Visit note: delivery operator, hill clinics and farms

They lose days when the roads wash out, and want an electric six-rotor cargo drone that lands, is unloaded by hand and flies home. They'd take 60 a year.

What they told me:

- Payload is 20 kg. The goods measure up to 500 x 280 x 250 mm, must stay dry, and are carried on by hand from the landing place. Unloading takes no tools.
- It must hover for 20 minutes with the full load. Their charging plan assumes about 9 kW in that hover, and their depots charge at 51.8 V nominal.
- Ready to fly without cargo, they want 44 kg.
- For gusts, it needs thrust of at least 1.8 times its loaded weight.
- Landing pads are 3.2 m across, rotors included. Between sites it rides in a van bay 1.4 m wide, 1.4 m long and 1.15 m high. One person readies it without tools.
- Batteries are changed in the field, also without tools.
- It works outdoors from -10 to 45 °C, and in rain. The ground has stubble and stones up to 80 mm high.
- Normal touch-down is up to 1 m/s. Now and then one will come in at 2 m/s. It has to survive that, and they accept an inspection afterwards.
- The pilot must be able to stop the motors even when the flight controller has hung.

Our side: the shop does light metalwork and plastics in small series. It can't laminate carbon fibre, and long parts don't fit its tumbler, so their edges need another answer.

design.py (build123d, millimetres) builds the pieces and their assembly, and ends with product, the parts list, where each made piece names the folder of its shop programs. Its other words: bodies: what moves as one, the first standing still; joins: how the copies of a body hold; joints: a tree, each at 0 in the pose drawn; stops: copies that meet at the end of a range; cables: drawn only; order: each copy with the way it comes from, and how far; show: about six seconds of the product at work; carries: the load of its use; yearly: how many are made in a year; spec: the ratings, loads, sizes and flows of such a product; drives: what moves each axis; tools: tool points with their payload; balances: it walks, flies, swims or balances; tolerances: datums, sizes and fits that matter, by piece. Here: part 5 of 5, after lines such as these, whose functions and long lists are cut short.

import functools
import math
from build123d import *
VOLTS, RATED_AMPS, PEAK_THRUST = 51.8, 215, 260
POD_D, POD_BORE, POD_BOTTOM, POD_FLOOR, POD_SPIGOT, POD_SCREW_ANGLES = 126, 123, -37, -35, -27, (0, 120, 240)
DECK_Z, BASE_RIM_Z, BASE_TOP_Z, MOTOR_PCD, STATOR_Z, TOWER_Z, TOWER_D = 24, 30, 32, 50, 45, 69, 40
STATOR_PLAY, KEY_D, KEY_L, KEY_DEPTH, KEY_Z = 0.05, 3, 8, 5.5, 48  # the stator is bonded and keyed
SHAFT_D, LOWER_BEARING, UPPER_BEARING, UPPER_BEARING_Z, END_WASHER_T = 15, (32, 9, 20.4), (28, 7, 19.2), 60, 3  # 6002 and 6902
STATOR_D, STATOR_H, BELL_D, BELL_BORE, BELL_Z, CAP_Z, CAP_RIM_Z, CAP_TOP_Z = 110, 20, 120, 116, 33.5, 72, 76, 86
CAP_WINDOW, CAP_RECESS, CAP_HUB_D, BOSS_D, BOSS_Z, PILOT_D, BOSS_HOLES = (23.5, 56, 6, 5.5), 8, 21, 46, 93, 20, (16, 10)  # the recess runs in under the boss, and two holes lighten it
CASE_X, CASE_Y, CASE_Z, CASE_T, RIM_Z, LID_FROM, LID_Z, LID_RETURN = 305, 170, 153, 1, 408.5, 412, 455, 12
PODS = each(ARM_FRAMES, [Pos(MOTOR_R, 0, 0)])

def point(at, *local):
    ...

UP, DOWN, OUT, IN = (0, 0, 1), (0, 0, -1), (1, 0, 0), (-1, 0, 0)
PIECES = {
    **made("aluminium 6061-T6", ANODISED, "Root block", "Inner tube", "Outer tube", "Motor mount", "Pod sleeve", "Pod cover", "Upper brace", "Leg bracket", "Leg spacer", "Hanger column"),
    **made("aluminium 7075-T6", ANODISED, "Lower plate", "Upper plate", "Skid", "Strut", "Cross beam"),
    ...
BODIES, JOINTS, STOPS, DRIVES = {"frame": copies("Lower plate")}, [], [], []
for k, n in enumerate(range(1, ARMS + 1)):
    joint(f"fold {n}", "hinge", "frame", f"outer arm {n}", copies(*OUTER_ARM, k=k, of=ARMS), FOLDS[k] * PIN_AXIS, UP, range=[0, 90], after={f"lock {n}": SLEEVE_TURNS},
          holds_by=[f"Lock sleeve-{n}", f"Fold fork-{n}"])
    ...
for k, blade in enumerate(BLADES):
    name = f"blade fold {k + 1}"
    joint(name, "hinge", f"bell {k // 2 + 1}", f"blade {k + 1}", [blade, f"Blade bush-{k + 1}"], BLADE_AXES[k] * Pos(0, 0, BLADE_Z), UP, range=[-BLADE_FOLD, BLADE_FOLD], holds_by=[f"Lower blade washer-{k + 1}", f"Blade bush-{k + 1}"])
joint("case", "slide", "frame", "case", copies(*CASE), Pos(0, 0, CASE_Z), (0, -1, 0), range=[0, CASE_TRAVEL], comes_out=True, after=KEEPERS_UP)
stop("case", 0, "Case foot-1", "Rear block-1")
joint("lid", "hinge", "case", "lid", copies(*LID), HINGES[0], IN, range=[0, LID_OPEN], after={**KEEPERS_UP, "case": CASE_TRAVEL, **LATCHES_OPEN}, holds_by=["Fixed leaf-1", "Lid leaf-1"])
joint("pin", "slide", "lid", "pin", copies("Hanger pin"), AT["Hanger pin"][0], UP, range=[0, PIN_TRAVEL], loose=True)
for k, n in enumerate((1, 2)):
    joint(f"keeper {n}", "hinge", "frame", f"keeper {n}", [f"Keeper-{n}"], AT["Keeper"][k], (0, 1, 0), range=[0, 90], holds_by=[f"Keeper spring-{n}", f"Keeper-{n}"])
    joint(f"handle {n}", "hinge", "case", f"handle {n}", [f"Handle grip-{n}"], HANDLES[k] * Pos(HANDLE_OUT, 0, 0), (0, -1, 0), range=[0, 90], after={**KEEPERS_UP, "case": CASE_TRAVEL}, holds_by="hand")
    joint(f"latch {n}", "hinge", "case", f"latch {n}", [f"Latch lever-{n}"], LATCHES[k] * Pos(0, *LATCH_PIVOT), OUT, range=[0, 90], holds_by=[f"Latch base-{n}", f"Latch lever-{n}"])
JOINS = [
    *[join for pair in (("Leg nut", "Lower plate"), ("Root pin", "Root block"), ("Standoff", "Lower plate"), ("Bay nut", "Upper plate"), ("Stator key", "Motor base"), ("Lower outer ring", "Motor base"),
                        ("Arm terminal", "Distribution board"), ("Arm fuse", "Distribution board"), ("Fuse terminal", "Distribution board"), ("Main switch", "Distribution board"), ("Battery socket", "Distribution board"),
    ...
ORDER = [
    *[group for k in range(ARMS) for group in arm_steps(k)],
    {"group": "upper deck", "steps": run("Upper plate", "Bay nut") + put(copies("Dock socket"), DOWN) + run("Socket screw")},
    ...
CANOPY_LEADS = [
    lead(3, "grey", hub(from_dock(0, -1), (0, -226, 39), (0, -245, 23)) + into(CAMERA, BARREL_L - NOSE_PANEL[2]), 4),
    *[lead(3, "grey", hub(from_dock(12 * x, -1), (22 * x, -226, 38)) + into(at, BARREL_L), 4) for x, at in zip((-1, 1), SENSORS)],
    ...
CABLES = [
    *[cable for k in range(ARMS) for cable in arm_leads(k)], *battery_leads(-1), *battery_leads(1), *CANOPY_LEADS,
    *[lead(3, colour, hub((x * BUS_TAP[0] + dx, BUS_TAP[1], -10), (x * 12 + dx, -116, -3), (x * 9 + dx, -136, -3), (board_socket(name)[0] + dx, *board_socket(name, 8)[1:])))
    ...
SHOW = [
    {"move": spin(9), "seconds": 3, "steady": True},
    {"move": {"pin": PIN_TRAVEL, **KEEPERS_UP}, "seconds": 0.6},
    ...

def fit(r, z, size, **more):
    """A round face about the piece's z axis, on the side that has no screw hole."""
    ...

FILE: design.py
def drawing(face, register, *features):
    return {"general": "ISO 2768-mK", "datums": [face, register], "features": list(features)}


TOLERANCES = {
    "Motor base": drawing([TOWER_D / 2, 0, DECK_Z], [0, 0, DECK_Z + 4], fit(0, DECK_Z + 4, "JS6", ra=0.8), fit(0, UPPER_BEARING_Z + 3, "H6", position=0.02, ra=0.8),
                          fit((TOWER_D - STATOR_PLAY) / 2, UPPER_BEARING_Z, "js7", position=0.03), fit(POD_BORE / 2 - 0.1, DECK_Z + 3, "h9")),
    "Rotor cap": drawing([0, BOSS_D / 2 - 2, BOSS_Z], [0, 0, CAP_Z], fit(0, CAP_Z, "H7"), fit(BELL_BORE / 2 - 0.03, CAP_Z + 2, "js7", position=0.03)),
    "Pod sleeve": drawing([POD_D / 2 - 0.7, 0, BASE_RIM_Z], [0, 0, 0], fit(0, 0, "H9")),
    "Pod cover": drawing([POD_D / 2 - 0.7, 0, POD_FLOOR], [0.1 - POD_BORE / 2, 0, POD_FLOOR + 4], fit(POD_BORE / 2 - 0.1, POD_FLOOR + 4, "h9")),
}

product = {
    "name": "Cargo hexacopter",
    "yearly": 60,
    "pieces": PIECES,
    "bodies": BODIES,
    "joins": JOINS,
    "joints": JOINTS,
    "stops": STOPS,
    "drives": DRIVES,
    "tools": [{"on": "Case wrap-1", "at": [0, 0, (CASE_Z + RIM_Z) / 2], "payload_kg": 20}],
    "balances": True,
    "tolerances": TOLERANCES,
    "carries": [{"on": ["Case wrap-1"], "newtons": 200}],
    "order": ORDER,
    # Main rail, 51.8 V (58.8 V full), 175 A in loaded hover, 215 A at the motors' rated torque, 540 A for seconds: two packs with no switch of their own, each on 25 mm2 leads and a
    #   300 A plug into the distribution board, and there through its own 180 A fuse and its own main switch to the bus. Each arm has a 60 A class T fuse (20 kA), two 160 A screw
    #   terminals and two 8 AWG leads to its 120 A speed controller (29 A in hover, 90 A for seconds), which drives its stator by three phase leads and its pod lamp by a pair.
    #   No brakes, no encoders. Three ceramic fuses on the bus (10 kA at 125 V DC) feed the power board's two inlets, 2 A each, and the fan, 0.65 A.
    # Main inlet: the 5 V rail, 1 A, for the flight controller, and through it the receiver with its antenna and the satellite puck; also for the receiver's stop decoder.
    # Second inlet: the backup 5 V rail, 1 A, on the flight controller's other input; the nose's 5 V rail, 1 A, for three range sensors and the display; the 12 V rail, 1 A, for the
    #   radio with its two antennas (by the flight controller's harness and the right loop), the camera, the body lamps and the radio's stop decoder.
    # Signals: CAN from the flight controller to each speed controller, and to the power board's hub, where sensors, display and both packs report (cell volts, temperature).
    #   A pack's protection only warns in flight. The camera's video pair shares the puck's lead from the dock to the flight controller's carrier, and goes on with the telemetry
    #   to the radio (left loop).
    # Plugs on the power board: each pin-out has a pin count of its own (12 V loads 2, arming switch 3, CAN nodes 4, motor cut 5, main switches 6, backup supply 7, flight
    #   controller 10), so that a lead fits only where it does no harm.
    # All that the canopy carries goes through the dock plug, so that the canopy lifts off with no lead in the way when the batteries are changed.
    # On: the main switches are open when a pack is plugged in. A press on the arming switch closes them through their precharge, and they latch; it cannot open them, so that a
    #   short in the button, the dock or their leads does nothing in flight. The motors are then started from the transmitter, outside the rotors.
    # Stop: each main switch opens after two seconds of current in its own opto line. The pilot's guarded stop button sends a coded command with a checksum over two separate
    #   links, with no part played by the flight controller. The receiver and the telemetry radio (right loop) each pass it to a decoder of their own on the power board, and either
    #   decoder feeds both opto lines from its own supply for as long as the command comes. It does so through two transistors in series, so that one stuck opens nothing; nor does
    #   a stuck output, a signal line grounded or open, or a lost supply.
    "cables": CABLES,
    "show": SHOW,
    "spec": {"grams": 44000, "volts": VOLTS, "watts": 9000, "run_hours": 0.33, "use": "aircraft, outdoor", "celsius": [-10, 45], "rpm": 2600,
             "loads": [{"on": "Motor mount-1", "newtons": PEAK_THRUST, "way": list(UP), "at": point(PODS[0], 0, 0, DECK_Z)}]},
}
